We rent complete welding cells to metal fabricators, and our units get hard use from operators we never meet. We need an arc welding robot arm with six axes, supplied with its wire feeder and torch, for the cells we build from next year.

1. Volume: 1,500 arms a year.
2. The wrist centre reaches 2,010 mm from the base's turning axis. The tool face carries 10 kg, with up to 20 N m about the wrist's roll and bend axes and 8 N m about the last axis.
3. The three main axes reach 170 degrees/s, the wrist axes 360. The base turns at least ±160 degrees, the forearm rolls at least ±130.
4. The wire tip returns to a point within ±0.1 mm.
5. The torch runs at 200 A without a break. Torch hoses up to 25 mm across must not snag on fixtures.
6. Our floor plate has four M16 threads on a 335 mm square, and two 12 mm pins 344 mm apart, 135 mm from the centre toward the cable side. Our torch mounts need a 62 mm pilot, eight M4 threads and a 4 mm dowel on a 56 mm circle.
7. It plugs into our 200 V cabinets: one 16B power plug, one 10B encoder plug, 24 V for brakes.
8. Mass is at most 320 kg. Arms change cells about four times a year, so one hook must lift them, and hand tools must restore the axis zeros.
9. Driving a main axis past its end at teaching speed does no damage. At full speed, only cheap, replaceable pieces may suffer.
10. It lives in spatter, fume and grinding dust at 5 to 40 °C. It meets ISO 10218-1, and every axis holds with the power off.
11. Works cost: aim for €14,000 without the cabinet. The maker is a machine builder that can't grind gear teeth and will spend at most €25,000 on any one tool.

The designer's answer:

**What reach and payload ask of each axis**

I set the shoulder 150 mm ahead of the swivel axis, a lower arm of 760 mm, an elbow offset of 200 mm and a forearm of 1,082 mm. Stretched out, that gives 150 + 760 + √(1,082² + 200²) = 2,010 mm.

The tool's 20 N m at 10 kg puts its centre of mass about 0.2 m from the wrist centre. The worst case for L and U is the arm stretched out level. For S it is reaching full speed in that pose. Link weights are estimates, to be checked on the scales.

| Axis | Needed, N m | Allowed, N m | Motor × ratio, before losses |
|---|---|---|---|
| S, swivel | 160 kg m² × 2.97 rad/s / 0.3 s = 1,580 (estimate) | 3,000 peak | the drive of L |
| L, lower arm | tool 98 N × 2.06 m = 202, links about 750 | 1,150 | 9.5 × 145 = 1,378 |
| U, forearm | tool 98 N × 1.3 m = 127, links about 175 | 380 | 3.2 × 141 = 451 |
| R, roll | 20, and about 2 for the wrist | 36 | 1.27 × 1.6 × 50 = 102 |
| B, bend | 20, and about 2 for the wrist | 25 | 0.48 × 40/28 × 50 = 34 |
| T, flange | 8 | 12 | 0.32 × 7 × 32/22 × 76/16 = 15.5 |

**Where hose, cables and motors go**

| Choice | Taken | Rejected | Why it loses |
|---|---|---|---|
| Torch hose | through forearm and wrist | outside the forearm | 130 degrees of roll carry it 109 × 2.27 = 247 mm round the fork each way, so it needs loose length that snags |
| Wrist motors | in the fork | at the elbow, with nested tubes | two long tubes and more bevel gears round the hose, to save only 13 N m at the elbow |
| Base cables | loops rolling round a pedestal | through a hollow reducer | four bundles, 12.5 to 17 mm thick, need a bore of about 35 mm where the motor's pinion sits, so S would need another drive than L |
| Lower arm's weight | carried by the drive | balancer | about 950 N m is within 1,150, so a balancer only adds cost and wear |

**Base and shoulder**

S and L use the same bought motor and cycloidal reducer, which serves the cost aim. The reducers' own angular bearings carry the links. The lower arm can therefore hang on one side: the forearm's centre plane lies only 69 mm from the middle of the shoulder bearings.

Signals, gas, motor power and welding current each roll in their own lane, between a moulded trough in the base and a comb under the head.

The lower arm is a hollow iron section of about 130 × 68 mm with 9 mm walls. If the whole peak torque reached its waist, bending would be 3,000 N m / 100 cm³ = 30 MPa. Stiffness matters more than strength here, so base, head and lower arm are ductile iron. Beyond the elbow weight costs torque: each kilogram in the fork adds about 16 N m at the shoulder. Those castings are aluminium.

**A forearm that is hollow and still turns**

A hollow strain wave unit rolls the tube. A slim crossed roller bearing sits 65 mm ahead of the unit's own bearing. Tool, tube and wrist tip this pair with about 205 N m at rest, or 205 / 0.065 = 3.2 kN, against the slim bearing's 18 kN static rating.

The wires for B and T must also pass the rotating liner. They run in a fixed 12 mm steel tube, then wind round the outside of an aluminium hose guide. At its narrowest the liner leaves 23.7 + 10 = 33.7 mm beside that tube, so a 25 mm hose passes.

**Turning the flange round an open bore**

A belt in one prong drives the bend reducer. A belt in the other turns a mitre pair on the bend axis, then a side shaft, then a 76-tooth gear round the flange's 50 mm bore. The hose runs inside that bore, clear of all gear teeth.

The maker can't grind teeth, so the mitres are bought as lapped pairs. The flange gear is hobbed last, from steel already at 30 HRC, because later heating would distort the thin ring. Only the small pinion is hardened after hobbing.

Play is 0.06 mm at 38 mm radius, plus the mitres' share: 6.6 minutes of arc. The contact tip ends 72 mm off the axis, so it moves ±0.07 mm before belt and gearhead add theirs.

**Torch current**

The hose has 42 mm² of copper, so 200 A gives 4.8 A/mm². The copper neck has 104 mm², or 1.9 A/mm². The brass tip holder is narrower: about 46 mm² at its gas hole, or 4.3 A/mm². A phenolic torch body keeps this current out of the wrist's bearings. A rotary connection at the feeder takes the hose's twist.

**Ends of travel**

A fixed stop on S would take its own width out of the full turn. The head's lug therefore meets a dog that swings 26 degrees each way between two rubber buffers. L and U stop on steel pins in polyurethane sleeves, 0.2 degrees past their ranges. Dog, pins and sleeves are meant to be the only pieces to renew after a crash.

**Pieces and how they are made**

At 1,500 a year, pressure dies for the large housings would break the €25,000 limit. Sand moulds also allow the cores that these housings need.

| Pieces | Material | Process | What it asks of the shape |
|---|---|---|---|
| Base, head, lower arm | ductile iron | sand cast round cores, milled | draft, 3 mm of stock on most seats |
| Elbow housing, roll tube, fork | A356 | sand cast round cores, milled | core openings at ends and joints |
| Fork covers | A356 | sand cast, milled | one flat sealing face |
| Wrist body, output housing, elbow cover | A356 | gravity die cast, milled | open forms without sand cores |
| Plates, guards, brackets, clamps | mainly S235 | laser cut, some bent | flat blanks, simple bends |
| Flange, gear and gear shafts | 42CrMo4 | turned, some hobbed | bearing seats in one chucking |
| Trough and comb; bore liner | PP; acetal | moulded | draft, walls that shut off without slides |
| Torch core, plug, nut, tip holder | brass C360 | turned | round forms |
| Neck, nozzle, tip | copper | bent or turned | one bend in the neck |
| Torch body, nut cover | phenolic laminate | turned | round forms |
| Gear cartridge, trunnion, pivot cap | steel C45 | turned | bearing seats on one axis |
| Torch adapter, torch clamp, hose guide | aluminium 6061-T6 | turned, milled, sawn | plain forms |
| Gaskets | NBR | die cut | flat faces |

Motors with brakes and encoders, reducers, bearings, belts, mitres, feeder, collision sensor and sockets are bought. Motor pinions and pulleys slide on over keys, so no pressing force reaches a motor's bearings.

**Cables, assembly and service**

The loops are laid in the base before the head closes the drum. The head brings the swivel reducer with it; its two motors and the shoulder reducer follow, then lower arm, elbow, tube, fork and wrist. Two conduits climb the lower arm to plug pairs under the elbow cover, where the forearm's harness parts. The welding cable follows them outside and hangs in a loop to the feeder. The torch goes on last.

For moving between cells, the head has an M16 thread for a 700 kg eye bolt, and the foot has two reamed holes for the floor pins. Unfolded, the arm would tilt and swing as it leaves those pins, so the controller stores a lifting pose, with L at 12, U at -65, B at 90 and the other axes at 0 degrees, and takes it before the arm is unplugged. A trial lift must show that it then hangs level, since the link weights are estimates. At each joint a gauge pin passes one link into the next to restore the zero.

**Check against the brief**

| Need | Verdict |
|---|---|
| 1,500 a year | the processes suit it; work hours per arm have yet to be set against the maker's capacity |
| Reach 2,010 mm | met |
| 10 kg; 20, 20 and 8 N m | met for torque, on calculation; B is closest, 22 of 25 N m; tipping load on the swivel and shoulder reducers' bearings to be checked |
| Speed | met: 190 degrees/s or more on the main axes for 170, 410 or more on the wrist for 360; S runs its motor at 197 / 6 × 145 = 4,761 of 5,000 rpm |
| Travel | met: base ±180 for ±160, roll ±150 for ±130 degrees; life of the loops and of the wires wound in the forearm to be tested |
| ±0.1 mm at the wire tip | to be tested; gear play alone can use ±0.07 at the contact tip, and slightly more at the wire's end; the shares of the other axes, belt and gearhead have to be added up first |
| 200 A without a break | to be tested for temperature |
| 25 mm hose, no snagging | it fits, with 29 mm clear at the torch's rear and 33.7 in the liner; bending and snagging in the open fork to be tested |
| Floor plate, torch mount, cabinet plugs | met: M16 bolts on 335 mm; 12 mm pin holes 344 apart, 135 back; 62 mm pilot, eight M4 and a 4 mm dowel on 56 mm; 16B and 10B sockets, 24 V brakes; S and L draw 16 A at rated torque, a power contact's full rating, and more at peaks, so its derating is to be checked |
| 320 kg | expected: 286 kg with feeder and torch is an estimate, to be checked on the scales |
| One hook, zeros by hand tools | met for the eye bolt's strength, 286 kg on 700 kg, and for the zeros; level only with the arm folded, to be checked by a trial lift; the last axis needs the torch adapter supplied, which has the notch for its gauge pin |
| Overrun of a main axis | to be tested at both speeds; before that, work out what the ½ × 160 × 3.44² = 947 J of S at full speed do to dog, castings and reducer, and likewise for L and U |
| Spatter, fume, dust, 5 to 40 °C | missed until the gap under the head is sealed, then to be tested; the main wiring and wrist covers have gaskets and the gear rooms have seals; the 3 mm gap between base and head is open, so dust can reach the cable loops, and it needs a seal that isn't in the model yet; the S, L and U motors still need a stated protection class; bare joints at the roll belt's cover and the roll motor's plate under it would let grinding dust reach the belt, so the cover has a gasket, and a film of sealant lies under the plate and the motor's flange, to be renewed under the plate whenever the belt is tightened; the hub caps can stay without, as they cover only bolts and sealed grease plugs |
| ISO 10218-1 | missed until the loops' replacement count is set; the rest to be assessed; every motor has a spring brake, but the holding torques aren't specified yet: L needs 952 / 145 = 6.6 N m at its motor, U 302 / 141 = 2.1 |
| €14,000 | not costed; served by one drive for S and L, no balancer, and sand moulds; the moulds and dies need quotes against the €25,000 limit |

Weak spots that stay open:

- The drum's height is short for the loops. It leaves their bends a radius of about 68 mm, only four to six times a loop's thickness. The loops are wear parts. A worn one could put motor voltage or welding current on the casting, so their test must run until insulation fails, and set a much lower count of turns at which the controller calls for new loops. The turns already made go with the arm on a card, and are entered in its next cabinet before it runs.
- The wrist axes have no stop pieces and rely on the controller's limits. The ISO 10218-1 assessment has to settle whether stops must be added.
- One battery backs all six encoders. If it runs flat, the gauge pins are needed, so the controller has to warn in time.

The loops' replacement count is still missing, since only their test can give it. Please don't release the arm before the controller has that count, and the lifting pose as the trial lift has proved it: both protect the people who lift the arm and work beside it.

design.py (build123d, millimetres) builds the pieces and their assembly, and ends with product, the parts list, where each made piece names the folder of its shop programs. Its other words: bodies: what moves as one, the first standing still; joins: how the copies of a body hold; joints: a tree, each at 0 in the pose drawn; stops: copies that meet at the end of a range; couples: gears, screws, belts and cables; followers: pushed along until they touch; cables: drawn only; order: each copy with the way it comes from, and how far; show: about six seconds of the product at work; stands: false if it is held, hung or bolted down; mounted: what a wall, door or bench holds; pushed: stays until it is moved on; part_of: the larger machine; yearly: how many are made in a year; spec: the ratings, loads, sizes and flows of such a product; drives: what moves each axis; tools: tool points with their payload; harnesses: wires and cables with their ends, holds and runs, cut to length; tolerances: datums, sizes and fits that matter, by piece. Part 1 of 6:

FILE: design.py
"""Six-axis hollow-wrist arc welding robot: 2010 mm reach, 10 kg payload.

Each link has a frame on its own axis: x forward, y toward the lower arm's side, z up.
An outline is a chain of circles (u, v, radius), anticlockwise, joined by tangents; a negative radius is hollow.
A profile is a list of (radius, level). A row is a section of a loft: (station, from, to, from, to, fullness, parting).
"""
import math
from bisect import bisect
from collections import namedtuple
from functools import cache
from itertools import accumulate

from build123d import *


# Axes
SHOULDER = (150, 505)
LOWER_ARM = 760
ELBOW_OFFSET = 200
UPPER_ARM = 1082
FLANGE_FACE = 100
POSE = {"S": -22, "L": -36.5, "U": 2.5, "R": 0, "B": -99, "T": 0}
RANGE = {"S": (-180, 180), "L": (-105, 155), "U": (-85, 150), "R": (-150, 150), "B": (-135, 90), "T": (-210, 210)}
SPEED = {"S": 197, "L": 190, "U": 210, "R": 410, "B": 410, "T": 610}
ELBOW = (0, LOWER_ARM)
ROLL = (0, ELBOW_OFFSET)
BEND = (UPPER_ARM, 0)

# Datums: at each joint a gauge pin passes a reamed hole in one link into a hole in the next, with U at 90 degrees and the other axes at 0
ARM_GAUGE, WRIST_GAUGE = 8, 4
SWIVEL_DATUM, SHOULDER_DATUM, ELBOW_DATUM = (171, -119), (-31, 135), (-96, 0)
ROLL_DATUM, BEND_DATUM, FLANGE_DATUM = (275.5, 0), (-37.5, 0), (0, 51.5)

# Shop sizes
DRAFT = 1.5
STOCK = 3
LEAD_IN = 0.5
PLAY = 0.06  # in seats too wide for the boring head
PITCH = {3: 0.5, 4: 0.7, 5: 0.8, 6: 1, 8: 1.25, 10: 1.5, 12: 1.75, 16: 2}
CAP_HEAD = {3: (5.5, 2.5), 4: (7, 3), 5: (8.5, 4), 6: (10, 5), 8: (13, 6), 10: (16, 8), 12: (18, 10), 16: (24, 14)}  # ISO 4762: head, key
BUTTON_HEAD = {3: (5.7, 1.65, 2), 4: (7.6, 2.2, 2.5), 5: (9.5, 2.75, 3)}  # ISO 7380: head, height, key
CLEARANCE = {3: 3.4, 4: 4.5, 5: 5.5, 6: 6.6, 8: 9, 10: 11, 12: 13.5, 16: 18}
PLATE = 4
RUBBER_PRESS = 0.3  # the oversize of a rubber-clad seal
SLEEVE_FREE, BOOT_FREE = 0.97, 0.94  # the free bore of rubber that grips by its stretch, to what it sits on
SLIDING_FIT = 0.02  # over the nominal size, in a bore that is pushed on a dowel or a keyed shaft by hand
PRESS = 0.015  # the interference of the mitre gears on their flatted shafts
CLAMP_GAP = 0.3  # pieces that clamp a bearing's ring meet only through that ring
GASKET, SEALED = 1, 0.8  # a flat gasket, free and squeezed
STOP_PIN, STOP_PIN_DEEP, BUFFER_D = (20, 45), 25, 25  # axes L and U stop on steel pins in polyurethane sleeves

# Servo motors have catalogue flanges, with short keyed shafts made to order. Reducers have about the sizes of their class
Motor = namedtuple("Motor", "side corner pilot pilot_high circle bolt flange stator brake encoder_d encoder shaft shaft_long")
MAIN_MOTOR = Motor(130, 165, 110, 6, 145, 8, 12, 130, 30, 66, 30, 22, 26)
ELBOW_MOTOR = Motor(100, 132, 80, 4, 115, 6, 10, 96, 26, 58, 26, 19, 26)
ROLL_MOTOR = Motor(60, 80, 50, 3, 70, 4, 6, 66, 20, 44, 18, 14, 28)
BEND_MOTOR = Motor(40, 54, 30, 2.5, 46, 4, 8, 62, 23, 36, 20, 8, 12.5)
FLANGE_MOTOR = Motor(40, 54, 30, 2.5, 46, 4, 30, 85, 23, 36, 20, 10, 13)
# Pinions and pulleys slide on those shafts, so that no force passes the motors' bearings; an end screw with thread lock clamps each on the shaft's end
Key = namedtuple("Key", "side long in_shaft in_hub")
KEYS = {8: Key(2, 6, 1.2, 1), 10: Key(3, 8, 1.8, 1.4), 14: Key(5, 12, 3, 2.3), **dict.fromkeys((19, 22), Key(6, 16, 3.5, 2.8))}  # DIN 6885 A, by the shaft's diameter
KEY_MARGIN = 1  # to the shaft's end
Reducer = namedtuple("Reducer", "flange_d body_d carrier_d spigot flange long case_circle case_bolt carrier_circle carrier_bolt bolts pinion planet ratio")
MAIN_REDUCER = Reducer(221, 186, 160, 23, 22, 80, 203, 10, 124, 12, 12, 22, 62, 145)
ELBOW_REDUCER = Reducer(159, 136, 116, 18, 18, 66, 147, 6, 88, 8, 12, 16, 44, 141)
MOTOR_WALL = 14
MOTOR_GAP = MOTOR_WALL + 3
CARRIER_RING = 40  # the O-ring round the bore of each carrier
RING_CORD, RING_GROOVE = 2, (2.6, 1.5)  # face O-rings are squeezed by a quarter

# Base
ANCHOR_PITCH = 335  # four M16 foundation bolts
FOOT = 20
FOOT_CORNER = 21
FOOT_DOWELS, FOOT_DOWEL = [(-135, side * 172) for side in (-1, 1)], 12  # two pins in the cell's floor plate bring a refitted base back to its place
ANCHOR_BOLT, ANCHOR_WASHER = (16, 60), (17, 30, 3)
FOOT_LEVEL = ANCHOR_BOLT[1] - ANCHOR_WASHER[2] - FOOT  # the foot stands on the cell's floor plate
DRUM_TOP = 160
DRUM = [(0, -4), (202, -4), (201, 22, 4), (189, 30, 20), (186, DRUM_TOP + 4), (0, DRUM_TOP + 4)]
DRUM_FLOOR = 12
DRUM_BORE = 177
PEDESTAL = (76, 90)  # inner and outer radius
PEDESTAL_FLARE = 16  # its bore widens at the foot, so that the wall stays even round the fillet
PEDESTAL_TOP = 125
WEB = 18  # under the bolts of each reducer's carrier
BOX_REAR, BOX_HALF, BOX_TOP = -318, 146, 146
DOG_BLOCK = (-316, -236, 68)  # rear, front, half width
DOG_PIVOT, DOG_PIVOT_SUNK = (-288, 0), 3.5
DOG = [(0, 0, 20), (80, 0, 12)]  # hub and tip; it bears 2.5 times the drive's peak, and is the piece to renew after a crash at speed
DOG_SWING, DOG_CUSHION, DOG_THICK = 26, 3, 12  # degrees to its buffer
DOG_BUFFER, DOG_BUFFER_ARM = 16, 40
DOG_GUARD_X, DOG_GUARD_PITCH = -282, 116
DRAIN_Z = 50  # where the swivel reducer's drain hose leaves the pedestal
EARTH_BOSS, EARTH_BOSS_X = (18, 36), -290  # a bare spot face in the box, for the casting's own earth stud
SWIVEL_MOTOR_Z = PEDESTAL_TOP + MAIN_REDUCER.long + MOTOR_GAP
SWIVEL_SEAT = SWIVEL_MOTOR_Z - MOTOR_GAP - MAIN_REDUCER.spigot
LOOP_RADIUS, LOOP_ANGLE = 142, 222  # where the rolling cable loops are clamped
LOOP_BEND = 101  # degrees from there to their bends, with S at 0
LANES = {"signal": (117.5, 13), "gas": (133.5, 17), "power": (153, 14), "weld": (170, 12.5)}  # four loops roll side by side: radius and thickness
DIVIDERS, DIVIDER_TOP, DIVIDER_EDGE = (122, 143.5, 162.5), 137, 1.2  # the trough's walls between them
TROUGH, TROUGH_DRAFT = (103, 173.5), 0.6  # its inner wall and its rim
SHUT_OFF = 4  # the lean of the shelf's ends and of its doors' edges, where the mould's halves shut on each other
CABLE_DOOR = (108, 110)  # its inner radius on the floor, and its top
SHELF, SHELF_TOP, DIVIDER_START = (104, 206), 144, 240  # where no bend ever rolls, a shelf carries the loops' upper legs
COMB, COMB_RIBS = (236, 80), (125, *DIVIDERS[1:])  # the upper legs' lanes, which turn with the head: from and to, and the ribs between them
COMB_PLATE, COMB_SCREW_ANGLES = (114, 175), (243, 306, 10, 73)
GLIDE, GLIDE_TAPE = 2.5, 0.5  # the plastic on the drum's floor and wall

# Head
HEAD_UNDER = DRUM_TOP + 3
DOME = [(0, HEAD_UNDER), (218, HEAD_UNDER, 3), (218, 188, 12), (190, 197, 30), (110, 222, 60), (0, 228)]
HUB_RADIUS = 126
HUB_LIP = 68
HUB_BACK = -88
CARRIER_Y = 102
SHOULDER_MOTOR_Y = CARRIER_Y - MAIN_REDUCER.long - MOTOR_GAP
SHOULDER_SEAT = SHOULDER_MOTOR_Y + MOTOR_GAP + MAIN_REDUCER.spigot
COLUMN = [(186, -30, 200, -150, 152, 2.1, 0), (215, -8, 193, -128, 128, 2.3, 0), (250, 20, 191, -104, 99, 2.7, 0), (295, 42, 197, -90, 76, 3.2, 0),
          (350, 54, 219, -85, 66, 4, 0), (410, 58, 241, -82, 65, 4, 0), (456, 62, 252, -78, 63, 4, 0)]
COLUMN_ROOM = [(196, 112, 166, -82, 82, 2.6), (245, 102, 172, -68, 66, 3), (295, 102, 178, -58, 52, 4), (345, 102, 196, -58, 48, 4), (374, 102, 208, -58, 48, 4)]
CABLE_ROOM = [(42, 184, 24), (-100, 163, 45), (-30, 0, 200), (-76, -168, 30), (-64, -118, 18), (0, 0, -104), (80, 130, 18)]
CABLE_ROOM_Z = (186, 261)
CABLE_ROOM_RAMP = [(195, 180), (230, 180), (230, 215)]  # its floor rises toward the outer wall, which overhangs the dome
STOP_LUG, STOP_LUG_HALF = (197, 230, 149, 192), 12  # it meets the stop dog
DOME_BOSS = (178, 84)
COLUMN_VENT, COLUMN_VENT_D = (0, 245), 20
HEAD_LUG = [(112, 606, 12), (188, 606, 12), (183, 646, 8), (172, 649, 8), (150, 661, -15), (128, 649, 8), (117, 646, 8)]
HEAD_LUG_Y = 62
LIFTING_POINT, LIFTING_SEAT = (SHOULDER[0], 26), 644  # for an eye bolt DIN 580 M16 (700 kg); the robot hangs level with L at 12, U at -65 and B at 90
SHOULDER_STOP_RADIUS, SHOULDER_STOP_ANGLES, STOP_MARGIN = 170, (-40, -2), 0.2  # the arm's two pins, and the degrees past the range at which they touch
STOP_PAD_Y = (48, 67)
HEAD_COVER_SCREWS = [(50, 200), (-30, 202), (-115, 199), (-196, 101), (-224, 0), (-196, -101), (-76, -192), (-110, 0)]
MOTOR_GUARD_SCREWS = [(-60, 92), (-25, 107)]
CONDUIT_GLANDS = [(54, 146), (22, 174)]
WELD_BUSHING, BUSHING_HIGH = (-166, -96), 14
WELD_INSULATOR, WELD_STUD = 22, 13  # across, long
POWER_GLAND, LEAD_GLAND = (-86, -152), (-118, -126)  # split glands, whose holes pass the motors' plugs
CABLE_EYE = (-88, 178)

# Lower arm
ARM_INNER = HUB_LIP + 2
ARM_PARTING = 80
ARM_WALL = 9
ARM_HUBS = (128, 92)
ARM = [(-128, -128, 128, 64, 141, (4.5, 6), ARM_PARTING), (45, -129, 120, 64, 141, (4.5, 6), ARM_PARTING), (95, -130, 90, 64, 141, (4.5, 6), ARM_PARTING),
       (150, -131, 53, 68, 141, (4.5, 6), ARM_PARTING), (210, -131, 29, 71, 140, (4.5, 6), ARM_PARTING), (300, -130, 12, 71, 139, (4.5, 6), ARM_PARTING),
       (400, -127, 7, 71, 139, (4.5, 6), ARM_PARTING), (500, -120, 8, 71, 139, (4.5, 6), ARM_PARTING), (590, -108, 17, 71, 140, (4.5, 6), ARM_PARTING),
       (650, -101, 38, 68, 141, (4.5, 6), ARM_PARTING), (700, -96, 73, 64, 141, (4.5, 6), ARM_PARTING), (730, -93, 88, 64, 141, (4.5, 6), ARM_PARTING),
       (852, -92, 92, 64, 141, (4.5, 6), ARM_PARTING)]
ARM_BAND = [(z, -72, 15, 74, 142, 6, ARM_PARTING) for z in (292, 370, 455)]
CAP_Y = 135
CAP_PLATE = 2
SHOULDER_CAP = [(0, 0, 88), (-30, 160, 40)]
SHOULDER_CAP_SCREWS = [(0, -82), (80, -18), (50, 68), (-30, 188), (-70, 52), (-72, -40)]
ELBOW_CAP = 66
ARM_CLAMPS = [(-55, 245), (-55, 500)]
CLAMP_PAD_Y = 142
CORE_HOLES, CORE_HOLE = [*ARM_CLAMPS, (-60, 372)], 58
GATE_PAD = (-132, 150)
ARM_BOSSES = [(0, 662), (-40, 656)]
ARM_INNER_HOLES = [(x, 436) for x in (-84, -34)]
ARM_FRONT_HOLES = [(104, z) for z in (365, 440)]
STOP_NOSE = [(100, 0), (124, 0), (124, 18)]  # on the rear edge, it meets a pin of axis U squarely: its corners' radii about the elbow, and degrees behind its face
STOP_NOSE_HALF, STOP_NOSE_CORNER = 9, 4
GREASE_OUTLETS = [(0, 0), ELBOW]  # under the caps: grease goes in beside each motor, passes the reducer and comes out here

# Elbow housing
ELBOW_HUB = 90
ELBOW_BACK = -38
ELBOW_MOTOR_Y = CARRIER_Y - ELBOW_REDUCER.long - MOTOR_GAP
ELBOW_SEAT = ELBOW_MOTOR_Y + MOTOR_GAP + ELBOW_REDUCER.spigot
NECK_ANGLE = 40
NECK = [(0, -84, 78, -33, 60, 4, 0), (70, -80, 52, -38, 56, 3.5, 0), (130, -76, 26, -45, 49, 3, 0), (190, -80, 20, -48, 48, 3, 0),
        (250, -78, 26, -50, 50, 2.6, 0), (300, -68, 0, -44, 44, 2.4, 0)]
NECK_ROOM = [(93, -67, 26, -30, 41, 3, 0), (135, -65, 12, -35, 38, 2.8, 0), (190, -62, -8, -34, 36, 2.6, 0), (262, -62, -20, -34, 36, 2.6, 0)]
BARREL_RADIUS = 80
BARREL = (134, 288)
BARREL_COLLAR = (172, 272)  # across, rear
BARREL_PADS = (160, 236)
TUBE_BEARING, TUBE_SHRINK = (140, 156, 8), 0.03  # it shares the forearm's moment with the roll unit's own, and goes into the barrel while that is warm
TUBE_BEARING_X = BARREL[1] + CLAMP_GAP - TUBE_BEARING[2]
TUBE_SHIM = 0.5  # chosen to the measured gap, so that the two bearings don't strain each other
TUBE_CLAMP_BORE, TUBE_CLAMP_CIRCLE = 150, 164
ELBOW_STOP_PLACES = [(142, 11.6), (120, 53.6)]  # radius and angle; the lower arm's front edge and its stop nose meet these two pins just past the range
SIDE_BOX = [(147, 138, 16), (236, 168, 46), (236, 232, 46), (147, 262, 16)]
SIDE_FACE = 138
SPOUT = (112, 142)
SPOUT_HALF = 37
SIDE_COVER_DEPTH = 62
SIDE_COVER_SCREWS = [(190, 135), (266, 153), (266, 247), (200, 265), (136, 263), (138, 198)]
SPOUT_GLANDS = [(-14, 156), (14, 178)]  # across the spout, y
USER_PORTS = [(178, 229), (153, 219), (153, 242)]  # the socket and two gas ports: y, z
GAS_THREAD = (16.66, 1.337)  # G3/8
FEEDER_PAD_X, FEEDER_PAD_Y = -104, 58
ROLL_WALL = (170, 182)
ROLL_OUTPUT = (229, 245)
ROLL_UNIT = dict(case=116, case_circle=102, case_bolts=12, flange=142, flange_circle=130, shaft=66, cam=78, bore=55, ratio=50)
LINER = (50, 54, 116)  # bore, outside, rear end
LINER_FLANGE, LINER_TAPER, LINER_EDGE, LINER_ROOT = 3, 1.3, 0.6, 1.2
REAR_PLATE = 5  # a film of flange sealant that isn't drawn lies under it and under the roll motor's flange

# Roll tube and fork
TUBE_END = 705
TUBE = [(316, -67, 67, -68, 67, (2.05, 2.05), 0), (360, -59, 59, -60, 63, (2.4, 2.2), 0), (430, -51, 51, -48, 60, (3, 2.6), 0), (530, -49, 49, -44, 59, (3.2, 3), 0),
        (630, -50, 50, -45, 59, (3.2, 3), 0), (675, -53, 53, -52, 59, (3.2, 2.5), 0), (TUBE_END + STOCK, -59, 59, -66, 59, (3, 2.3), 0)]
TUBE_RIB = (17, 2.5)  # half its width, and its height, along each side
TUBE_WALL = 6
CABLE_BORE = 54
HOSE_WAY, HOOD = (690, 40), 4.5  # start and length of that bore in the fork's root, and the wall that shuts it off from the motors' room
FORK_BOLTS = [(side * y, z) for y, z in ((36, 9), (35, -25), (15, -49)) for side in (-1, 1)]
FORK_DOWELS, FORK_DOWEL, FORK_DOWEL_DEEP = [(side * 39, -8) for side in (-1, 1)], (6, 16), 10  # a round pin locates the fork, and a diamond pin clocks it
WIRE_WAY = (0, 41)
HOSE_GUIDE = (55, 2, 305)  # diameter, wall, rear end: the torch hose runs inside it, and the wrist's wires wind round its outside as R turns
WIRE_GUIDE, WIRE_GUIDE_START = (12, 0.8), (84, 16)  # a steel tube that stands still takes those wires through the liner, screened from the hose
WIRE_GUIDE_PATH = (162, 36, 30, 24, 18)  # straight, bend radius, bend angle, slant, straight
GROMMET = (15, 8, 6)  # across, its length on the tube and beyond it
PRONG = [(734, 2, 32), (790, 70, 100), (950, -218, -200), (UPPER_ARM, 0, 53), (850, -122, 200), (724, 56, 22)]
CHIN = [(702.5, -78, 78, -75, 20, 2.3, -12), (735, -77, 77, -73, 20, 2.3, -12), (762, -75, 75, -50, 20, 2.6, -12), (805, -72, 72, -24, 20, 3, -12)]
PRONG_INNER, ROOT_GAP, ROOT_WALL = 66, 46, 722
PRONG_FACE = {1: 82, -1: 89}
PRONG_FLOOR = {1: 71, -1: 77}
MOTOR_SEAT = {1: 68, -1: 75}
PRONG_RIM = 11
FORK_COVER, FORK_COVER_SEAT = 7, 4.5
FORK_COVER_SCREWS = 14

# Belts: teeth of the motor's pulley, the driven pulley and the belt, then width and pitch
Belt = namedtuple("Belt", "small large teeth wide pitch")
ROLL_BELT = Belt(50, 80, 125, 12, 3)  # a new one passes over the torch hose and the upper arm's harness, both undone at the elbow
WRIST_BELT = {1: Belt(28, 40, 250, 6, 3), -1: Belt(22, 32, 130, 9, 5)}  # the flange's belt pulls 99 N at rated torque and 165 N at peak
WRIST_MOTOR_Z = 44
ROLL_BELT_X, ROLL_BELT_TAKE_UP = 152, 2.5
WRIST_BELT_RISE = {1: 9.5, -1: 11}
FLANGE_PULLEY_HALF, PULLEY_WEB = 5.75, 2

# Wrist
WRIST_SQUARE = 128
WRIST_BLOCK = (50, 70)
WRIST_CORNERS = [(u * 50, v * 50) for u in (-1, 1) for v in (-1, 1)]
HOUSING_DOWELS = [(side * 56, side * 36) for side in (-1, 1)]  # reamed with the seats of cartridge and bearing, they fix the spur gears' centres
HOUSING_DOWEL, HOUSING_DOWEL_DEEP = (4, 12), 7  # a round pin beside the pinion, and a diamond pin opposite
HOUSING_DOWEL_ZONE = 0.02  # the position tolerance of their holes, as close as that of the bearing seats
EAR_INNER, NEAR_EAR, FAR_EAR = 26, 40, -62
BEND_UNIT = dict(output=44, face=38, circle=24, body=66, seat=60, flange=82, flange_circle=74, top=66, ratio=50)
PIVOT_SEAT, PIVOT_BORE, PIVOT_CIRCLE, TRUNNION_CIRCLE = -76, 60, 69, 47
MODULE, PINION_TEETH, GEAR_TEETH = 1, 16, 76
BACKLASH, MITRE_BACKLASH = 0.03, 0.01  # each gear's share, hobbed and lapped: 6.6 minutes of arc at the flange, 0.07 each way at the torch's tip
SIDE_SHAFT = (-MODULE * (PINION_TEETH + GEAR_TEETH) / 2, 0)
MITRE_MODULE, MITRE_TEETH, MITRE_TOE, MITRE_MOUNT = 1.25, 20, 9.5, 16
SHAFT_BEARING, PULLEY_BEARING = (8, 22, 7), (8, 19, 6)  # 608 and 698
MITRE_SHIM = (16, 22, 0.2)  # chosen to each mitre gear's marked mounting distance, it sets their mesh
SPRING_GAP = 0.6  # a wave spring preloads each shaft's bearings, the same way as the gear's thrust
MITRE_SEAL, MITRE_SPACER = (12, 18, 3), (8.02, 12, 10)
GEAR_FLOOR = 54
HUB_SEAL, HUB_SEAL_BACK = (53, 60, 4), 48  # on the flange gear's hub
CARTRIDGE_SEAT, CARTRIDGE_EAR = 28, 19  # the driven mitre gear passes the seat with 0.6 all round
CARTRIDGE_SCREWS = [(SIDE_SHAFT[0], side * CARTRIDGE_EAR) for side in (-1, 1)]
OUTPUT_BEARING = (70, 100, 13)
OUTPUT_BEARING_X = WRIST_BLOCK[1] - CLAMP_GAP
OUTPUT_CLAMP, OUTPUT_CLAMP_CIRCLE, OUTPUT_CLAMP_ROOM = (90, 116, 3), 108, 63  # it shuts the split outer ring into the housing
BEARING_FRONT = OUTPUT_BEARING_X + OUTPUT_BEARING[2]
OUTPUT_SEAL = (80, 95, 8)
OUTPUT_HOUSING = (79, 93)  # its ears and its front
GEAR_PLUGS = {"+Z": (58, -38), "-Z": (58, 20)}  # grease goes in at one and out at the other
FLANGE_BORE, FLANGE_PILOT, FLANGE_PILOT_LONG, FLANGE_CIRCLE = 50, 62, 6, 56

# Torch, measured from the wrist centre
ADAPTER = (95, 108)
SENSOR_CIRCLE, SENSOR_NOSE, SENSOR_FRONT = 74, 50, 150
TORCH_SPIGOT, TORCH_KEY = 134, (0, 143)  # a set screw in the sensor clocks and holds the torch
TORCH_CORE, CORE_SHANK, CORE_SCREWS = (190, 327), 20, [(0, 220), (0, 230)]
POWER_PIN, POWER_THREAD = (165, 210), (12, 1)  # the end of the torch hose, screwed home against the core's rear face
TORCH_FRONT = 318
TORCH_CLAMP = (272, 302)
STAY_SCREWS = [(132, -12), (144, -12), (279, 14), (295, 14)]
GUARD_SCREWS = [(132, 0), (144, 0)]
NECK_START, NECK_D, NECK_WALL, NECK_SLEEVE = TORCH_CORE[1], 14, 3, 18
NECK_PLUG_D, NECK_PLUG_ENDS, NECK_KEY = 16, (309, 334), (0, 324)
TORCH_CORD = 1.5  # of the torch's O-rings
POWER_LEAD_IN, NECK_LEAD_IN = (202, 203.8), (320, 321.4)  # cones of 15 to 16 degrees lead them into their seats, past the thread and the key's slot
NECK_PATH = (33, 80, 33, 26)  # straight, bend radius, bend angle, straight
NECK_THREAD = (10, 12)
NOZZLE_END = 85

# Cable clamps and sockets
CONDUITS, WELD_CABLE_D = {"Narrow": 21.8, "Wide": 24.4}, 12
STRAP = 1.5
STRAP_PITCH = 44
STRAP_HIGH = sum(CONDUITS.values()) - 1.2  # it squeezes the two conduits
CONDUIT_Y = [CLAMP_PAD_Y + CONDUITS["Narrow"] / 2, CLAMP_PAD_Y + STRAP_HIGH - CONDUITS["Wide"] / 2]
TIE_BAR_PITCH, TIE_BAR_HIGH = 42, 9
MAIN_SOCKETS = {(68, 103): 103, (78, 42): 83}  # place and hole pitch: a 16B housing for power, a 10B for the encoders
USER_INLET, GAS_INLETS, WELD_INLET, DRAIN_OUTLET = (-8, 103), [(-38, 103), (-65, 103)], (-100, 103), (-110, 38)
BOARD_AT, BOARD_SIZE, BOARD_PITCH, BOARD_THICK, STANDOFF = (-46, 53), (80, 50), (72, 42), 1.6, 8  # it comes out on a lid of its own
USER_SOCKET_HIGH = 7
EARTH_STUD = (18, 62)
CELL_HOLDER = (-26, -9)
FEEDER_FOOT = 99


# Sketches and features. A way is the direction in which a face looks; (u, v) are the other two axes, in the order x, y, z.

WAYS = {"+X": ((1, 0, 0), (0, 1, 0)), "-X": ((-1, 0, 0), (0, -1, 0)), "+Y": ((0, 1, 0), (-1, 0, 0)),
        "-Y": ((0, -1, 0), (1, 0, 0)), "+Z": ((0, 0, 1), (1, 0, 0)), "-Z": ((0, 0, -1), (-1, 0, 0))}
UP = (Align.CENTER, Align.CENTER, Align.MIN)
Seat = namedtuple("Seat", "way level circles high fit", defaults=[False])  # a milled floor and the room above it
Holes = namedtuple("Holes", "way level points d deep kind", defaults=["drill"])  # kinds: drill, tap, ream, spot


def on(way, level, at=(0, 0)):
    """The place at (u, v) on a face, with its z along the way."""
    point = list(at)
    point.insert("XYZ".index(way[1]), level)
    return Plane(tuple(point), x_dir=WAYS[way][1], z_dir=WAYS[way][0]).location


def polar(radius, angle, at=(0, 0)):
    return at[0] + radius * math.cos(math.radians(angle)), at[1] + radius * math.sin(math.radians(angle))


def ring(d, count, start=0, at=(0, 0)):
    return [polar(d / 2, start + k * 360 / count, at) for k in range(count)]


def disc(d, at=(0, 0)):
    return [(*at, d / 2)]


def oblong(u0, u1, v0, v1, r):
    return [(u0 + r, v0 + r, r), (u1 - r, v0 + r, r), (u1 - r, v1 - r, r), (u0 + r, v1 - r, r)]


def inset(circles, by):
    return [(u, v, r - by) for u, v, r in circles]


def lozenge(hub, ear, spread, r, at=(0, 0)):
    """A hub with a blunt ear above and below it."""
    return [(at[0] + side * u, at[1] + side * v, radius) for side in (1, -1) for u, v, radius in ((0, 0, hub), (spread, ear, r), (-spread, ear, r))]


def seen_from(way, circles):
    """An outline in the coordinates of the face that looks that way."""
    return circles if sum(WAYS[way][1]) > 0 else [(-u, v, r) for u, v, r in circles[::-1]]


def outline(circles):
    """The face inside a chain of circles."""
    pairs = list(zip(circles, circles[1:] + circles[:1]))
    with BuildSketch() as sketch:
        if len(circles) == 1:
            with Locations(circles[0][:2]):
                Circle(circles[0][2])
        else:
            normals = [math.degrees(math.atan2(b[1] - a[1], b[0] - a[0]) - math.acos((a[2] - b[2]) / math.dist(a[:2], b[:2]))) for a, b in pairs]
            with BuildLine():
                for (a, b), before, after in zip(pairs, normals[-1:] + normals, normals):
                    turn = (after - before) % 360 if a[2] > 0 else -((before - after) % 360)
                    ThreePointArc(*(polar(a[2], before + turn * part, a) for part in (0, 0.5, 1)))
                    Line(polar(a[2], after, a), polar(b[2], after, b))
            make_face()
    return sketch.face()


def prism(way, level, circles, high, draft=0, edge=0):
    """An outline extruded from a level, with draft and a rounded top edge."""
    face = outline(seen_from(way, circles))
    with BuildPart() as part:
        extrude(face, high, taper=draft)
        if edge:
            fillet(part.faces().sort_by(Axis.Z)[-1].edges(), edge)
    return part.solid().moved(on(way, level))


def turned(axis, profile, at=(0, 0)):
    """A closed profile revolved about an axis; a third number rounds that corner."""
    with BuildPart() as part:
        with BuildSketch(Plane.XZ) as sketch:
            with BuildLine():
                Polyline([point[:2] for point in profile], close=True)
            make_face()
            for point in profile:
                if len(point) > 2:
                    fillet(sketch.vertices().sort_by_distance((*point[:2], 0))[0], point[2])
        revolve(axis=Axis.Z)
    return part.solid().moved(on("+" + axis, 0, at))


def blend(part, solid, radius):
    """Joins a solid to the part that is being built, with a fillet along the seam."""
    add(solid)
    fillet(part.edges(Select.NEW), radius)


def sleeve(bore, d, z0, z1):
    return turned("Z", [(bore / 2, z0), (d / 2, z0), (d / 2, z1), (bore / 2, z1)])


def cutters(cuts):
    """The solids that seats and holes take away. A seat that fits has a lead-in; a tapped hole is drilled three pitches deeper."""
    solids = []
    for cut in cuts:
        if isinstance(cut, Holes):
            r, profile = cut.d / 2, [(0, -cut.deep)]
            if cut.kind == "tap":
                core, floor = r - PITCH[cut.d] / 2, -cut.deep - 3 * PITCH[cut.d]
                profile = [(core, -cut.deep), (core, floor), (0, floor)]
            hole = turned("Z", [(0, 0), (r, 0), (r, -cut.deep), *profile])
            solids += [hole.moved(on(cut.way, cut.level, point)) for point in cut.points]
        elif cut.fit:
            r = cut.circles[0][2]
            bore = turned("Z", [(0, 0), (r, 0), (r, cut.high - LEAD_IN), (r + LEAD_IN, cut.high), (0, cut.high)])
            solids.append(bore.moved(on(cut.way, cut.level, cut.circles[0][:2])))
        else:
            solids.append(prism(cut.way, cut.level, cut.circles, cut.high))
    return solids


def machine(cuts):
    """Takes the seats, one by one, and then the holes out of the part that is being built."""
    for seat in cutters(cut for cut in cuts if isinstance(cut, Seat) or cut.kind == "spot"):
        add(seat, mode=Mode.SUBTRACT)
    holes = cutters(cut for cut in cuts if isinstance(cut, Holes) and cut.kind != "spot")
    if holes:
        add(holes, mode=Mode.SUBTRACT)


def ring_seat(way, face, bore, at=(0, 0)):
    """The recess in a face for an O-ring of that bore."""
    wide, deep = RING_GROOVE
    return Seat(way, face - deep * sum(WAYS[way][0]), disc(bore + 2 * wide, at), deep)


def belt_span(belt):
    """The distance between the axes of a belt's pulleys."""
    small, large, teeth = (n * belt.pitch for n in belt[:3])
    straight = (teeth - (small + large) / 2) / 4
    return straight + math.sqrt(straight ** 2 - ((large - small) / math.pi) ** 2 / 8)


# Lofted bodies

def section(x, y0, y1, z0, z1, n, mid, slope, side):
    """The outline across X at x: y0 to y1 wide at height mid, z0 to z1 high. n: 2 an ellipse, 3 full, 6 nearly square; (above, below) if they differ. Both halves lean in from mid by slope, the draft."""
    y, half, edges = (y0 + y1) / 2, (y1 - y0) / 2, []
    for high, power in zip((z1 - mid, z0 - mid), n if isinstance(n, tuple) else (n, n)):
        if abs(high) < 1e-6:
            edges.append(Edge.make_line((x, y1, mid), (x, y0, mid)))
            continue
        lean = min(slope * abs(high), 0.6 * half)
        turns = [k * math.pi / 400 for k in range(401)]
        rise = [abs(math.sin(t)) ** (2 / power) if 0 < k < 400 else 0 for k, t in enumerate(turns)]
        fine = [Vector(x, y + (half - lean * r) * math.copysign(abs(math.cos(t)) ** (2 / power), math.cos(t)), mid + high * r) for t, r in zip(turns, rise)]
        run = [0, *accumulate((b - a).length for a, b in zip(fine, fine[1:]))]
        spots = [(bisect(run, s := run[-1] * k / 12) - 1, s) for k in range(1, 12)]
        points = [fine[0], *(fine[i] + (fine[i + 1] - fine[i]) * ((s - run[i]) / (run[i + 1] - run[i])) for i, s in spots), fine[-1]]
        ways = [Vector(0, -lean, way * high).normalized() * (run[-1] / 12) for way in (1, -1)]
        edges.append(Edge.make_spline(points, ways, parameters=list(range(13)), scale=False))
    return Wire([edges[side < 0], Edge.make_line((x, y0, mid), (x, y1, mid))] if side else edges)


def rounded(s, depth, how):
    """Rows that close the end s over depth: a "dome", a barrel about "y" or "z" (which narrows at its tip, for draft), or "flat" with an edge of that radius."""
    x, y0, y1, z0, z1, n, mid = s
    y, out = (y0 + y1) / 2, []
    for f in (0.12, 0.2, 0.3, 0.4, 0.5, 0.6, 0.7, 0.8, 0.87, 0.93, 0.97, 0.99, 1):
        fy, fz = {"dome": (f, f), "y": (1, f), "z": (f, 1 - (1 - f) ** 4 * 1.3), "flat": (1, 1)}[how]
        edge = abs(depth) * (1 - f) * (how == "flat")
        out.append((x + depth * (1 - math.sqrt(1 - f * f)), y + (y0 - y) * fy + edge, y + (y1 - y) * fy - edge, mid + (z0 - mid) * fz + edge, mid + (z1 - mid) * fz - edge, n, mid))
    return out


def even(rows):
    """Rows at even steps, on curves that pass through the given ones and never overshoot them: a loft through uneven sections bulges."""
    flat = [(*r[:5], *(r[5] if isinstance(r[5], tuple) else (r[5], r[5])), r[6]) for r in rows]
    steps = [math.hypot(b[0] - a[0], max(abs(v - u) for u, v in zip(a[1:5], b[1:5]))) for a, b in zip(flat, flat[1:])]
    rates = [[(v - u) / h for u, v in zip(a, b)] for a, b, h in zip(flat, flat[1:], steps)]
    slopes = [rates[0], *([2 * p * q / (p + q) if p * q > 0 else 0 for p, q in zip(a, b)] for a, b in zip(rates, rates[1:])), rates[-1]]
    out, count = [], min(max(round(sum(steps) / 22), 12), 52)
    for i in range(count):
        s, k = i * sum(steps) / (count - 1), 0
        while k < len(steps) - 1 and s > steps[k]:
            s, k = s - steps[k], k + 1
        t, h = s / steps[k], steps[k]
        r = [(1 + 2 * t) * (1 - t) ** 2 * a + t * (1 - t) ** 2 * h * p + t * t * (3 - 2 * t) * b + t * t * (t - 1) * h * q for a, b, p, q in zip(flat[k], flat[k + 1], slopes[k], slopes[k + 1])]
        out.append((*r[:5], (r[5], r[6]), r[7]))
    return out


def laid(rows, wall, start, end, past):
    rows = [(*r[:5], r[5] if len(r) > 5 else 2.5, r[6] if len(r) > 6 else (r[3] + r[4]) / 2) for r in rows]
    if wall:
        slope = lambda k, i: (rows[min(k + 1, len(rows) - 1)][i] - rows[max(k - 1, 0)][i]) / (rows[min(k + 1, len(rows) - 1)][0] - rows[max(k - 1, 0)][0])
        rows = [(r[0], *(r[i] + wall * math.hypot(1, slope(k, i)) * (1 if i % 2 else -1) for i in range(1, 5)), *r[5:]) for k, r in enumerate(rows)]
    for way, how in ((1, start), (-1, end)):
        first, rest = (rows[0], rows[1:]) if way > 0 else (rows[-1], rows[-2::-1])
        first = (first[0] + way * (wall if how else -past * bool(wall)), *first[1:])
        rows = ((rounded(first, way * max(how[0] - wall, 1), how[1]) if how else [first]) + rest)[::way]
    return even(rows)


def body(rows, wall=0.0, start=None, end=None, side=0, past=1.0, draft=1.5, at=Plane.XY):
    """A smooth solid along X through rows (x, y0, y1, z0, z1, n, mid); n and mid may be left off; mid = z0 (a flat bottom) is for solid bodies with square or dome ends only.
    start, end: (depth, "dome", "y", "z" or "flat") closes that end inside the first or last x, round or with an edge radius, and the next row lies further in than depth; None cuts it square and leaves it open.
    With wall: the room inside, which runs past an open end. side: 1 or -1 gives only what lies above or below mid; a room then reaches 1 past it, so that a half shell is the one less the other. at: where X, Y and Z lie."""
    rows = [(*r[:6], r[6] - side * bool(wall)) for r in laid(rows, wall, start, end, past)]
    near = [(rows[max(k - 1, 0)], rows[min(k + 1, len(rows) - 1)]) for k in range(len(rows))]
    steep = [min(math.hypot(1, max(abs(b[1] - a[1]), abs(b[2] - a[2])) / (b[0] - a[0])), 4) for a, b in near]
    return Solid.make_loft([at * section(*r, math.tan(math.radians(draft)) * s, side) for r, s in zip(rows, steep)])


# Base

ANCHORS = [(u * ANCHOR_PITCH / 2, v * ANCHOR_PITCH / 2) for u, v in ((-1, -1), (1, -1), (1, 1), (-1, 1))]
MAIN_CARRIER_BOLTS = ring(MAIN_REDUCER.carrier_circle, MAIN_REDUCER.bolts, 15)
MAIN_CASE_BOLTS = ring(MAIN_REDUCER.case_circle, MAIN_REDUCER.bolts, 15)
PLATE_SCREWS = [(y, z) for y in (-132, 0, 132) for z in (14, 131)]
BOX_WINDOW = oblong(-122, 122, 24, 121, 10)
DOG_TAPER = (DOG[0][2] - DOG[1][2]) / DOG[1][0]
DOG_BUFFERS = [polar(DOG[0][2] - DOG_TAPER * DOG_BUFFER_ARM + DOG_BUFFER / 2, side * (DOG_SWING + math.degrees(math.acos(DOG_TAPER))), polar(DOG_BUFFER_ARM, side * DOG_SWING, DOG_PIVOT))
               for side in (1, -1)]
DOG_POCKET = inset([(*DOG_PIVOT, DOG[0][2]), *((*polar(DOG[1][0], side * (DOG_SWING + DOG_CUSHION), DOG_PIVOT), DOG[1][2]) for side in (-1, 1))], -0.2)
DOG_FLOOR = DRUM_TOP - DOG_THICK
DOG_GUARD_SCREWS = [(DOG_GUARD_X, side * DOG_GUARD_PITCH / 2) for side in (-1, 1)]
PEDESTAL_UNDER = PEDESTAL_TOP - WEB - STOCK
LOOP_SCREWS = [polar(side * TIE_BAR_PITCH / 2, LOOP_ANGLE + 90, polar(LOOP_RADIUS, LOOP_ANGLE)) for side in (-1, 1)]
COMB_SCREWS = [polar(LANES["gas"][0], angle) for angle in COMB_SCREW_ANGLES]
DRUM_CEILING = SWIVEL_SEAT - STOCK
BASE_CUTS = [
    Seat("-Z", 0, oblong(-350, 230, -225, 225, 26), 5),
    Holes("-Z", PEDESTAL_TOP - WEB - 4, MAIN_CARRIER_BOLTS, 20, 4, "spot"),
    Seat("+Z", DRUM_TOP, oblong(-350, 215, -215, 215, 26), 5),
    Seat("+Z", PEDESTAL_TOP + 3, disc(200), 5),
    Seat("+Z", PEDESTAL_TOP, disc(MAIN_REDUCER.carrier_d + PLAY), 3, True),
    ring_seat("+Z", PEDESTAL_TOP, CARRIER_RING),
    Holes("+Z", PEDESTAL_TOP, MAIN_CARRIER_BOLTS, CLEARANCE[12], WEB),
    Holes("+Z", FOOT + 3, ANCHORS, 32, 3, "spot"),
    Holes("+Z", FOOT, ANCHORS, CLEARANCE[16], FOOT),
    Holes("+Z", DRUM_TOP, DOG_BUFFERS, DOG_BUFFER, DOG_THICK, "spot"),
    Seat("+Z", DOG_FLOOR, DOG_POCKET, DOG_THICK),
    Holes("+Z", DOG_FLOOR, [DOG_PIVOT], 12, DOG_PIVOT_SUNK, "spot"),
    Holes("+Z", DOG_FLOOR - DOG_PIVOT_SUNK, [DOG_PIVOT], 10, 10, "tap"),
    Holes("+Z", DRUM_TOP, DOG_GUARD_SCREWS, 5, 10, "tap"),
    Holes("-Z", 0, LOOP_SCREWS, 4, DRUM_FLOOR, "tap"),
    Seat("-X", BOX_REAR, oblong(-175, 175, -30, 190, 26), 8),
    Holes("-X", BOX_REAR, PLATE_SCREWS, 5, 10, "tap"),
    Holes("-X", EARTH_BOSS_X - STOCK, [EARTH_BOSS], 16, STOCK, "spot"),
    Holes("-X", EARTH_BOSS_X, [EARTH_BOSS], 6, 16, "tap"),
    Holes("+Z", FOOT + 2, FOOT_DOWELS, FOOT_DOWEL, FOOT + 2, "ream"),
    Holes("+Z", FOOT + 2, [SWIVEL_DATUM], ARM_GAUGE, 12, "ream"),
]


@cache
def base_skin():
    with BuildPart() as skin:
        add(turned("Z", DRUM))
        blend(skin, prism("+Z", -4, oblong(BOX_REAR - 5, -100, -BOX_HALF - 1, BOX_HALF + 1, 12), BOX_TOP + 4, 1.1, 6), 8)
        add(prism("+Z", -4, [(*anchor, FOOT_CORNER) for anchor in ANCHORS], FOOT + 6, 2, 3))
        add(prism("+Z", BOX_TOP - 10, oblong(*DOG_BLOCK[:2], -DOG_BLOCK[2], DOG_BLOCK[2], 10), DRUM_TOP - BOX_TOP + 14, 2))
    return skin.part


@cache
def base_rooms():
    inner, outer = PEDESTAL
    with BuildPart() as drum:
        add(turned("Z", [(0, PEDESTAL_TOP + 7), (outer - 2, PEDESTAL_TOP + 7), (outer, DRUM_FLOOR, 14), (DRUM_BORE + 2, DRUM_FLOOR, 5), (DRUM_BORE, DRUM_TOP + 10), (0, DRUM_TOP + 10)]))
        add(prism("+Z", DRUM_FLOOR + 2, [(BOX_REAR + 24, -126, 8), (-164, -126, 8), (0, 0, -197), (-164, 126, 8), (BOX_REAR + 24, 126, 8)], BOX_TOP - DRUM_FLOOR - 13, edge=4))
        add(prism("+X", BOX_REAR - 16, BOX_WINDOW, 40))
        add(prism("+X", -205, oblong(-88, 88, DRUM_FLOOR + 4, 100, 10), 60))
        add(turned("Z", [(0, -10), (inner + PEDESTAL_FLARE, -10), (inner + PEDESTAL_FLARE, -4), (inner + 2.5, DRUM_FLOOR - 2, 10), (inner, PEDESTAL_UNDER, 3), (0, PEDESTAL_UNDER)]))
        add(prism("-X", 10 - inner, disc(24, (0, DRAIN_Z)), outer - inner + 20))
        add(prism("+Z", DRUM_FLOOR, oblong(EARTH_BOSS_X - 2, EARTH_BOSS_X + 16, EARTH_BOSS[0] - 11, EARTH_BOSS[0] + 11, 3), EARTH_BOSS[1] + 11 - DRUM_FLOOR, edge=2), mode=Mode.SUBTRACT)
    return [drum.part]


def make_base():
    with BuildPart() as base:
        add(base_skin())
        add(base_rooms(), mode=Mode.SUBTRACT)
        machine(BASE_CUTS)
        add(sleeve(0, GAS_THREAD[0], PEDESTAL_UNDER, PEDESTAL_TOP), mode=Mode.SUBTRACT)  # the drain, at the grease room's lowest point
    return base.part


def sector(profile, start, finish):
    """A profile revolved about Z from one angle to another."""
    with BuildPart() as part:
        with BuildSketch(Plane.XZ.rotated((0, 0, start))):
            Polygon(*profile, align=None)
        revolve(axis=Axis.Z, revolution_arc=(finish - start) % 360)
    return part.part


def lane_wall(radius, foot, tip):
    edge = DIVIDER_EDGE / 2
    root = edge + abs(tip - foot) * math.tan(math.radians(TROUGH_DRAFT))
    return [(radius - root, foot), (radius + root, foot), (radius + edge, tip), (radius - edge, tip)]


def leaning_sector(angles, radii, drafts, top):
    """A sector that rises from the drum's floor. Its ends lean in by SHUT_OFF, its inner and outer face by their drafts."""
    with BuildPart() as block:
        for z in (DRUM_FLOOR, top):
            ends, inner, outer = ((z - DRUM_FLOOR) * math.tan(math.radians(draft)) for draft in (SHUT_OFF, *drafts))
            start, finish = (angle + side * math.degrees(ends / LOOP_RADIUS) for angle, side in zip(angles, (1, -1)))
            with BuildSketch(Plane.XY.offset(z)):
                with BuildLine():
                    near, far = (CenterArc((0, 0), r, start, finish - start) for r in (radii[0] + inner, radii[1] - outer))
                    Line(near @ 0, far @ 0)
                    Line(near @ 1, far @ 1)
                make_face()
        loft(ruled=True)
    return block.part


def trough_rooms():
    """The room under the shelf, open to the rear; the harnesses come out at its end, and the drain hose passes its inner wall."""
    wall, flare = math.degrees(GLIDE / LOOP_RADIUS), (SHELF_TOP - DRUM_FLOOR) * math.tan(math.radians(SHUT_OFF))
    room = leaning_sector((SHELF[0] + wall, SHELF[1] - wall), (TROUGH[0] + GLIDE, TROUGH[1] + flare + GLIDE), (DRAFT, SHUT_OFF), SHELF_TOP - GLIDE)
    cables = leaning_sector((SHELF[1] - 10, SHELF[1] + 1), (CABLE_DOOR[0], TROUGH[1] + flare), (SHUT_OFF, SHUT_OFF), CABLE_DOOR[1])
    drain = prism("+Z", DRUM_FLOOR, oblong(-TROUGH[0] - 18, -TROUGH[0] + 12, -26, 22, 8), 80, SHUT_OFF)
    return [room, cables, drain]


def make_loop_trough():
    inner, outer = (radius - 0.5 for radius in TROUGH)
    with BuildPart() as trough:
        add(leaning_sector(SHELF, TROUGH, (DRAFT, 0), SHELF_TOP))
        add(sector([(inner, DRUM_FLOOR), (outer, DRUM_FLOOR), (outer, DRUM_FLOOR + GLIDE), (inner, DRUM_FLOOR + GLIDE)], SHELF[1] - 0.5, SHELF[0] + 0.5))
        add(trough_rooms(), mode=Mode.SUBTRACT)
        add([sector(lane_wall(radius, DRUM_FLOOR, DIVIDER_TOP), DIVIDER_START, SHELF[0] - 3) for radius in (TROUGH[0] + 1.6, *DIVIDERS)])
        machine([Holes("+Z", DRUM_FLOOR + GLIDE, LOOP_SCREWS, CLEARANCE[4], GLIDE)])
    return trough.part


def make_loop_comb():
    under = DRUM_CEILING - GLIDE
    with BuildPart() as comb:
        add(sector([(COMB_PLATE[0], under), (COMB_PLATE[1], under), (COMB_PLATE[1], DRUM_CEILING), (COMB_PLATE[0], DRUM_CEILING)], *COMB))
        add([sector(lane_wall(radius, under, SHELF_TOP + 2), COMB[0] + 1, COMB[1] - 1) for radius in COMB_RIBS])
        machine([Holes("-Z", under, COMB_SCREWS, CLEARANCE[4], GLIDE)])
    return comb.part


def make_glide_tape():
    wall = [(DRUM_BORE + 2 * (DRUM_TOP + 10 - z) / (DRUM_TOP + 10 - DRUM_FLOOR), z) for z in (DRUM_FLOOR + 6, DRUM_TOP - 2)]
    with BuildPart() as tape:
        with BuildSketch(Plane.XZ.rotated((0, 0, -140))):
            Polygon(*wall, *((r - GLIDE_TAPE, z) for r, z in wall[::-1]), align=None)
        revolve(axis=Axis.Z, revolution_arc=280)
    return tape.part

# Head

SWIVEL_MOTOR_SEAT = Seat("+Z", SWIVEL_MOTOR_Z, disc(170), 8)
SHOULDER_PLUGS = ring(150, 2, 90, SHOULDER)
SWIVEL_PLUGS = [polar(75, angle) for angle in (180, 270)]
STOP_FACES = [limit + pin + side * (STOP_MARGIN + math.degrees(math.asin(BUFFER_D / 2 / SHOULDER_STOP_RADIUS))) for limit, pin, side in zip(RANGE["L"], SHOULDER_STOP_ANGLES, (-1, 1))]
STOP_PAD = [(*polar(side * 4, -STOP_FACES[side > 0], polar(r, 90 - STOP_FACES[side > 0], SHOULDER)), 5.3)
            for side, r in ((-1, HUB_RADIUS - 6), (-1, SHOULDER_STOP_RADIUS + 5), (1, SHOULDER_STOP_RADIUS + 5), (1, HUB_RADIUS - 6))]
HEAD_CUTS = [
    Seat("-Z", SWIVEL_SEAT, disc(226), 4),
    Seat("-Z", SWIVEL_MOTOR_Z - MOTOR_WALL, disc(MAIN_REDUCER.body_d + PLAY), MAIN_REDUCER.spigot + 3, True),
    Seat("-Z", SWIVEL_MOTOR_Z + 5, disc(MAIN_MOTOR.pilot + PLAY), MOTOR_WALL + 5, True),
    SWIVEL_MOTOR_SEAT,
    Holes("-Z", SWIVEL_SEAT, MAIN_CASE_BOLTS, 10, 21, "tap"),
    Holes("-Z", SWIVEL_MOTOR_Z - MOTOR_WALL, ring(MAIN_MOTOR.circle, 4, 45), 8, MOTOR_WALL, "tap"),
    Holes("-Z", SWIVEL_MOTOR_Z - MOTOR_WALL, SWIVEL_PLUGS, 10, MOTOR_WALL, "tap"),
    Holes("-Z", DRUM_CEILING, LOOP_SCREWS + COMB_SCREWS, 4, 10, "tap"),
    Seat("+Y", HUB_LIP, disc(300, SHOULDER), 5),
    Seat("+Y", SHOULDER_SEAT, disc(224, SHOULDER), HUB_LIP - SHOULDER_SEAT),
    Seat("+Y", SHOULDER_MOTOR_Y + MOTOR_WALL, disc(MAIN_REDUCER.body_d + PLAY, SHOULDER), MAIN_REDUCER.spigot + 3, True),
    Seat("+Y", -1, disc(MAIN_MOTOR.pilot + PLAY, SHOULDER), SHOULDER_MOTOR_Y + MOTOR_WALL + 1, True),
    Holes("+Y", SHOULDER_SEAT, ring(MAIN_REDUCER.case_circle, MAIN_REDUCER.bolts, 15, SHOULDER), 10, 21, "tap"),
    Holes("+Y", SHOULDER_MOTOR_Y + MOTOR_WALL, ring(MAIN_MOTOR.circle, 4, 45, SHOULDER), 8, MOTOR_WALL, "tap"),
    Holes("+Y", SHOULDER_MOTOR_Y + MOTOR_WALL, SHOULDER_PLUGS, 10, MOTOR_WALL, "tap"),
    Seat("-Y", SHOULDER_MOTOR_Y, disc(170, SHOULDER), 6),
    ring_seat("+Z", SWIVEL_MOTOR_Z, MAIN_MOTOR.pilot),
    ring_seat("-Y", SHOULDER_MOTOR_Y, MAIN_MOTOR.pilot, SHOULDER),
    Holes("+Z", CABLE_ROOM_Z[1], HEAD_COVER_SCREWS + MOTOR_GUARD_SCREWS, 5, 12, "tap"),
    Seat("+Y", -1, oblong(LIFTING_POINT[0] - 27, LIFTING_POINT[0] + 27, LIFTING_SEAT, LIFTING_SEAT + 36, 9), HEAD_LUG_Y + 2),
    Holes("+Z", LIFTING_SEAT, [LIFTING_POINT], 16, 30, "tap"),
    Holes("-Z", HEAD_UNDER, [SWIVEL_DATUM], ARM_GAUGE, 31, "ream"),
    Holes("+Y", HEAD_LUG_Y, [(SHOULDER[0] + SHOULDER_DATUM[0], SHOULDER[1] + SHOULDER_DATUM[1])], ARM_GAUGE, HEAD_LUG_Y, "ream"),
    Holes("+X", 194, [COLUMN_VENT], COLUMN_VENT_D, 28),
]


@cache
def head_skin():
    with BuildPart() as hub:
        add(turned("Y", [(0, HUB_BACK), (HUB_RADIUS - 2, HUB_BACK, 6), (HUB_RADIUS + 1, 0), (HUB_RADIUS - 1, HUB_LIP + 4), (0, HUB_LIP + 4)], SHOULDER))
        split(bisect_by=Plane((0, -10, SHOULDER[1] + HUB_RADIUS), z_dir=(0, 3, -2)))
    pad = prism("+Y", 0, STOP_PAD, STOP_PAD_Y[1], DRAFT, 2)
    with BuildPart() as skin:
        add(turned("Z", DOME))
        blend(skin, body(COLUMN, at=Plane.ZX), 20)
        blend(skin, hub.part, 10)
        add(pad)
        add(turned("Z", [(0, SWIVEL_MOTOR_Z + STOCK), (90, SWIVEL_MOTOR_Z + STOCK, 4), (90, 480), (0, 480)]) - prism("+Y", -95, disc(2 * HUB_RADIUS - 3, SHOULDER), 190), mode=Mode.SUBTRACT)
        add(pad & prism("+Y", STOP_PAD_Y[0], disc(400, SHOULDER), 30))
        add(turned("Z", [(0, 200), (96, 200), (84, SWIVEL_MOTOR_Z + 4), (0, SWIVEL_MOTOR_Z + 4)]))
        add(prism("+Y", 0, HEAD_LUG, HEAD_LUG_Y, DRAFT, 4))
        add(prism("+Z", CABLE_ROOM_Z[0], CABLE_ROOM, CABLE_ROOM_Z[1] - CABLE_ROOM_Z[0]))
        add([prism(way, 0, oblong(*STOP_LUG, 4), STOP_LUG_HALF, DRAFT, 2) for way in ("+Y", "-Y")])
        add(prism("+Y", 0, oblong(DOME_BOSS[0] - 14, DOME_BOSS[0] + 14, 184, 212, 8), DOME_BOSS[1] + 12, DRAFT, 4))
    return skin.part


@cache
def head_rooms():
    ceiling, wall = DRUM_CEILING, SWIVEL_MOTOR_Z - MOTOR_WALL - STOCK
    spigot, pilot = MAIN_REDUCER.body_d / 2 - STOCK, MAIN_MOTOR.pilot / 2 - STOCK
    with BuildPart() as swivel:
        add(turned("Z", [(0, 150), (181, 150), (180, ceiling, 3), (spigot, ceiling), (spigot, wall, 3), (pilot, wall), (pilot, 235), (0, 235)]))
        add(prism("-Z", CABLE_ROOM_Z[1] + 8, inset(CABLE_ROOM, 12), 84, edge=4))
        add(turned("Z", CABLE_ROOM_RAMP), mode=Mode.SUBTRACT)
        add(prism("+Z", 170, [(*polar(146, 156), 28), (0, 0, 173.5), (*polar(146, 196), 28), (0, 0, -117.5)], 40))  # cable slot
    with BuildPart() as shoulder:
        wall = SHOULDER_MOTOR_Y + MOTOR_WALL + STOCK
        add(turned("Y", [(0, -8), (pilot, -8), (pilot, wall), (spigot, wall, 3), (spigot, SHOULDER_SEAT + STOCK), (109, SHOULDER_SEAT + STOCK), (109, 80), (0, 80)], SHOULDER))
        add(prism("+Y", -125, [(*SHOULDER, 100), (38, 383, -62), (142, 300, 34)], 125, 2, 6))
        add(body(COLUMN_ROOM, start=(8, "flat"), end=(8, "flat"), at=Plane.ZX))
    return [swivel.part, shoulder.part]


def make_head():
    with BuildPart() as head:
        add(head_skin())
        add(head_rooms(), mode=Mode.SUBTRACT)
        machine(HEAD_CUTS)
    return head.part


# Lower arm

ELBOW_CARRIER_BOLTS = ring(ELBOW_REDUCER.carrier_circle, ELBOW_REDUCER.bolts, 15, ELBOW)
ELBOW_CAP_SCREWS = ring(2 * ELBOW_CAP - 12, 4, 45, ELBOW)
STRAP_SCREWS = [(x + side * STRAP_PITCH / 2, z) for x, z in ARM_CLAMPS for side in (-1, 1)]
SHOULDER_STOPS = [polar(SHOULDER_STOP_RADIUS, 90 - angle) for angle in SHOULDER_STOP_ANGLES]
NOSE_FACE = RANGE["U"][1] + STOP_MARGIN + ELBOW_STOP_PLACES[1][1] + math.degrees(math.asin(BUFFER_D / 2 / ELBOW_STOP_PLACES[1][0]))
NOSE = [(*polar(STOP_NOSE_CORNER, NOSE_FACE + 90, polar(r, NOSE_FACE + turn, ELBOW)), STOP_NOSE_CORNER) for r, turn in STOP_NOSE]
